**Product brief: crucible liner for an electron-beam evaporation source**

**Who needs it and why**
- Thin-film labs and small coating shops evaporate metals and silicon from a water-cooled copper hearth.
- Melting directly in the copper wastes beam power, and changing material means cleaning the pocket.
- They want a removable cup for each material. It is a wear part.

**What it must fit**
- The standard 10 cc hearth pocket: a cone at 15° a side, 32.5 mm across the top, 19.1 mm deep, with a flat floor and a slightly rounded bottom corner.
- When cold, it stands no more than 0.2 mm above the hearth top, so that the turret can turn under its cover.

**Duty**
- It holds molten aluminium or silicon, and chromium giving off vapour.
- Largest charge: 5 cm³, filling at most 80% of the cavity. For aluminium, 4 cm³ and at most 70%.
- Beam: up to 1.5 kW at 10 kV. The beam current must return through the earthed hearth.
- Vacuum: 1e-6 mbar, with no trapped gas.

**Targets**
- No melt reaches the copper.
- The same evaporation rate takes less than half the beam power of a bare pocket.
- Impurities in the cup stay below 10 ppm, because whatever it sheds can reach the film.
- The empty cup lifts out cold with less than 1 N, using a hand tool and without prying.

**Volume and cost**
- 1,000 a year.
- Middle-priced: clean enough for optics and wafers, yet affordable enough to keep one cup for each material.
- Processes and suppliers are open.

The designer's answer:

**1. What the cup has to survive**

Silicon melts at 1,414 °C and must be hotter to evaporate at a useful rate, so I design for 1,600 °C in vacuum. I take 2 kW of beam power, above the 1.5 kW asked for. At 10 kV that is 2,000 / 10,000 = 0.2 A, which must pass through the cup to earth.

The melt's weight is a slight load. Aluminium filled to the brim gives 2,400 × 9.81 × 0.0167 = 390 Pa, about 4 mbar. Heat, chemical attack, freezing silicon and handling settle the design.

The largest charges need a cavity of 5 / 0.8 = 6.25 cm³, or 4 / 0.7 = 5.7 cm³ for aluminium. The first governs.

**2. A cup that fills the pocket's cone**

- *A smaller cup standing in a gap* would lose less heat. With 1 mm of clearance all round and the same wall, the cavity falls to 5.9 cm³, which is too small, and nothing centres the cup.
- *A full cone with a straight bore* is simple to cut. To keep 2.4 mm of wall at the floor, the bore can be only 18.6 mm, which gives 4.5 cm³. A frozen slug would also have no taper to release it.
- *A full cone outside with a parallel cone inside* gives 7.1 cm³ and an even wall. I choose this.

The cup needs no clip or flange. Its weight holds it and the cone centres it. The tangent of 15° is 0.27, above the 0.1 to 0.2 expected for graphite on copper in air, where the cup is lifted out, so the cone does not lock.

**3. Graphite, with its pores shut**

Molybdenum conducts and stands the heat, but molten aluminium and silicon alloy with it. Alumina and boron nitride are insulators and would block the beam current. Graphite conducts, keeps its strength at 1,600 °C in vacuum and cuts easily. I specify purified isostatic graphite with 5 µm grain, a density of 1.77 g/cm³ and at most 5 ppm of impurities.

Against solid graphite at 2.26 g/cm³, that density means about 22% pores. A melt that wets carbon would creep into them. Every face therefore gets a 0.01 mm skin of amorphous carbon, which also conducts. A silicon carbide coat would put silicon into the other melts.

**4. Wall and floor: 2.4 mm**

A 3 mm wall and floor would leave 6.2 cm³, just short of the need. Much below 2 mm, a brittle cup becomes risky to chuck and handle. At 2.4 mm the graphite is 11.4 − 7.1 = 4.3 cm³, or 7.6 g.

The wall is not the thermal barrier. With all the heat leaving evenly through the cone, the drop across it is 2,000 × 0.0024 / (40 × 0.00148) = 81 K, taking 40 W/mK and the cone's mean area. The light contact with the copper holds back the rest, so I add no foil, paste or clamp.

That 81 K gives a stress of about 8e-6 × 11,000 × 81 / (2 × 0.8) = 4.5 MPa, against a bending strength of some 40 MPa. A small charge or a beam spot held still would be harsher, so the user raises the current in steps and keeps the beam moving. The stress in those cases is not worked out yet, and must be before release.

**5. A seat that reaches the pocket floor**

A cone 0.1 mm too large on diameter would hang 0.1 / (2 × 0.268) = 0.19 mm above the floor. The whole seat band is therefore under size: +0/−0.1 mm on diameter. It is gauged on two circles, 22.80 mm at 1 mm above the base and 31.91 mm at 18 mm, which also control the angle. In a nominal pocket, with the cup centred, the gap at the wall is at most 0.05 mm on radius.

The height is 19.1 mm, with the rim held within 0.1 mm. The base is flat and 22.3 mm across its sharp corner. Its 0.5 mm edge radius clears a pocket corner of up to the same radius.

**6. Edges of a brittle cup**

- Rim, outside: 0.6 mm radius. This edge closes at 75°, the sharpest on the cup, and would chip first. It brings the largest diameter to 32.1 mm.
- Rim, inside: 0.2 mm, eased against chipping.
- Floor to wall: 0.4 mm, which a common tool nose can cut.
- Middle of the floor: the drill point leaves a mark 0.8 mm across and 0.15 mm deep. It leaves 2.25 mm of floor.

**7. Making 1,000 a year**

A pressing die would not pay at this number, and the cup is round throughout, so it is turned from rod.

- First chucking, dry: face, drill, bore the cavity, turn the cone and part off. Rim, cavity and cone share one setting, which keeps the wall even.
- The cone is cut 0.07 mm under on diameter. The skin adds 0.02 mm, which leaves it in the middle of its band.
- Second chucking: full-circle soft jaws hold the rim end lightly while the base is faced and its edge rounded.
- Finish: Ra 0.8 µm on the cone, 1.6 µm on the rim and inner floor.
- Cleaning: dry dust removal and a vacuum bake. Cutting fluid or solvent would stay in the pores.
- Bought in: the purified rod, and the carbon skin, grown from gas at an outside furnace. Nothing is cut afterwards.
- Inspection: two ring gauges, height, a magnifier, and resistance from floor to base under 1 ohm. One cup a lot is soaked in isopropanol, must gain under 0.1% in weight, and is scrapped.

**8. From bag to hearth**

1. Clean the pocket, and handle the cup only with gloves or clean tools.
2. Lower the empty cup in base first, and check that it does not rock.
3. Fill it within its limits.
4. Check that no charge touches copper and that the turret turns, then pump down.

**9. Check against the brief**

| Target | Verdict |
| --- | --- |
| Fits the 10 cc pocket | Met: the seat is at or under nominal size |
| At most 0.2 mm above the hearth, cold | Met: 0.1 mm in a nominal pocket |
| 5 cm³ at 80%; aluminium 4 cm³ at 70% | Met: 71% and 57% |
| 1.5 kW; current returns to earth | Conducting path throughout; resistance and hot running to be tested |
| 1e-6 mbar, no trapped gas | The shape has no closed hollow, and the seat gap opens at the rim; outgassing, also from the sealed pores, to be tested |
| No melt reaches the copper | To be tested; it rests on the skin, and on no melt creeping over the rim. Missed with aluminium until cups run to failure have shown when to retire one |
| Under half the power of a bare pocket | To be tested |
| Impurities below 10 ppm | Rod ordered at 5 ppm; finished cup to be tested |
| Lifts out with under 1 N | Weight is 0.0076 × 9.81 = 0.075 N and the cone does not lock; to be tested after hot runs |
| Middle price | Not shown: rod, turning and sealing have still to be priced together |

Weak spots that remain:

- **Hot growth.** At 1,600 °C the top could grow 8e-6 × 1,580 × 32.5 = 0.41 mm. The cup then rides up its cone and may stand about 0.9 mm proud. If it slides freely when hot, which is to be tested, this spares it from being squeezed by cold copper. Graphite slips less well in vacuum, where friction may pass the cone's 0.27; if the cup sticks, the seat must be reworked. The turret should turn only after cooling.
- **Aluminium attack.** Aluminium eventually gets through even sealed graphite. The cup is replaced once it is cracked, chipped or overrun. That can be too late for the copper, so a cup used for aluminium also needs a fixed number of melts and of hours at heat, both set well below the earliest leak when sample cups are run at full beam power until they fail. More cups will be used up.
- **Overfilling.** Melt that creeps over the rim to cold copper can crack the cup, and misses the target of no melt on the copper. Creep is to be tried at the brief's largest charges; if melt gets over, the rim has to change.
- **Freezing silicon.** Silicon swells by about a tenth in volume as it freezes, which can crack the cup. The tapered bore may let it rise; repeated melting and freezing must show this before release for silicon, or the cavity has to change.
- **Little to grip.** The rim sits level with the hearth, and plain tongs opening against the 15° inner wall tend to slip. A small suction lifter on the flat floor suits an empty cup, but a cup with a frozen charge in it has no such hold. To swap part-used cups, the lifter must be wide enough to seal round the mouth and raise cup and charge together; it has to be tried on a rim with metal on it.
- **Air.** Graphite burns from about 450 °C, so the chamber is vented only after the cup has cooled.

Still open, and none is in the model yet:

- The wide lifter: the swapping of part-used cups is missed until its seal on the rim has been worked out and tried. The shape of the cup does not wait for it.
- The limit on aluminium melts and hours: it holds up release for aluminium only.
- The stress under a small charge or a beam spot held still: it holds up release for every material.

design.py (build123d, millimetres) builds the pieces and their assembly, and ends with product, the parts list, where each made piece names the folder of its shop programs. Its other words: bodies: what moves as one, the first standing still; order: each copy with the way it comes from, and how far; part_of: the larger machine; yearly: how many are made in a year; spec: the ratings, loads, sizes and flows of such a product; tolerances: datums, sizes and fits that matter, by piece.

FILE: design.py
"""Graphite crucible liner for the 10 cc hearth pocket of an electron-beam evaporation source."""
from math import cos, radians, tan

from build123d import *


# Seat: the standard 10 cc liner's cone and base, which sit in the hearth pocket; diameters are to the sharp corners
TOP_D = 32.5
HEIGHT = 19.1
TAPER = 15  # a side: steep enough to centre the cup, too open to lock
SEAT_BAND = 0.1  # on diameter, all of it under size, so that the base reaches the pocket's floor
GAUGE_HEIGHTS = (1, 18)  # the cone is gauged on two circles, which also hold its angle within 0.2 degrees

SKIN = 0.01  # amorphous carbon on every face, which shuts the graphite's pores against the melt
WALL = 2.4
FLOOR = 2.4  # as thick as the wall, flat underneath
RIM_R = 0.6  # outer edge of the rim
LIP_R = 0.2  # inner edge of the rim, eased against chipping
CORNER_R = 0.4  # floor to wall
BASE_R = 0.5  # clears the corner of the pocket
MARK_D = 0.8  # the drill point's trace in the middle of the floor
POINT_ANGLE = 140  # sets the depth of that trace

SLOPE = tan(radians(TAPER))
BASE_D = TOP_D - 2 * HEIGHT * SLOPE
RIM_D = TOP_D - 2 * RIM_R * (1 / tan(radians(90 - TAPER) / 2) - 1)  # over the rounded rim
MOUTH_D = TOP_D - 2 * WALL / cos(radians(TAPER))
FLOOR_D = MOUTH_D - 2 * (HEIGHT - FLOOR) * SLOPE
MARK_DEPTH = MARK_D / 2 / tan(radians(POINT_ANGLE / 2))


def make_liner():
    base, rim = (BASE_D / 2, 0), (TOP_D / 2, HEIGHT)
    lip, corner = (MOUTH_D / 2, HEIGHT), (FLOOR_D / 2, FLOOR)
    with BuildPart() as liner:
        # Half section of the cup, with its edges rounded
        with BuildSketch(Plane.XZ) as section:
            Polygon((0, 0), base, rim, lip, corner, (0, FLOOR), align=None)
            for point, radius in ((base, BASE_R), (rim, RIM_R), (lip, LIP_R), (corner, CORNER_R)):
                fillet(section.vertices().sort_by_distance(point)[0], radius)
        revolve(axis=Axis.Z)
        # Centre mark
        with Locations((0, 0, FLOOR - MARK_DEPTH / 2)):
            Cone(0, MARK_D / 2, MARK_DEPTH, mode=Mode.SUBTRACT)
    return liner.part


if __name__ == "__main__":
    liner = make_liner()
    assembly = Compound(children=[
        Location((0, 0, 0)) * liner,  # Liner-1
    ])

product = {
    "name": "E-beam evaporation crucible liner, 10 cc",
    "yearly": 1000,
    "part_of": "electron-beam evaporation source",
    # Every cup is sealed with its carbon skin at an outside furnace after turning; sizes and ratings are the sealed cup's
    "pieces": {"Liner": {"folder": "liner", "material": "graphite", "finish": "graphite"}},
    "bodies": {"liner": ["Liner-1"]},
    "order": [{"put": ["Liner-1"]}],
    "tolerances": {"Liner": {
        "general": "ISO 2768-fH",
        "datums": [[0, 0, 0]],  # the base, which sits on the floor of the pocket
        "features": [
            # Seat cone, which centres the cup and passes its heat to the hearth
            *({"at": [BASE_D / 2 + z * SLOPE, 0, z], "size": [-SEAT_BAND, 0], "ra": 0.8} for z in GAUGE_HEIGHTS),
            {"at": [(MOUTH_D + TOP_D) / 4, 0, HEIGHT], "place": 0.1, "ra": 1.6},  # rim
            {"at": [FLOOR_D / 4, 0, FLOOR], "place": 0.2, "ra": 1.6},  # floor
        ],
    }},
    "spec": {
        "mates": [["Liner-1", "liner 10cc"]],
        "size": [round(RIM_D, 1), round(RIM_D, 1), HEIGHT],
        "grams": 7.6,
        "vacuum": ["Liner-1"],
        "mbar": 1e-6,
        "wetted": ["Liner-1"],
        "meets": ["molten aluminium", "molten silicon", "chromium vapour"],
        "range_c": [20, 1600],
        "celsius": [20, 1600],  # the cup itself, in vacuum only: in air it burns from about 450
        "watts": 2000,  # beam power into the charge; the cup draws none
    },
}
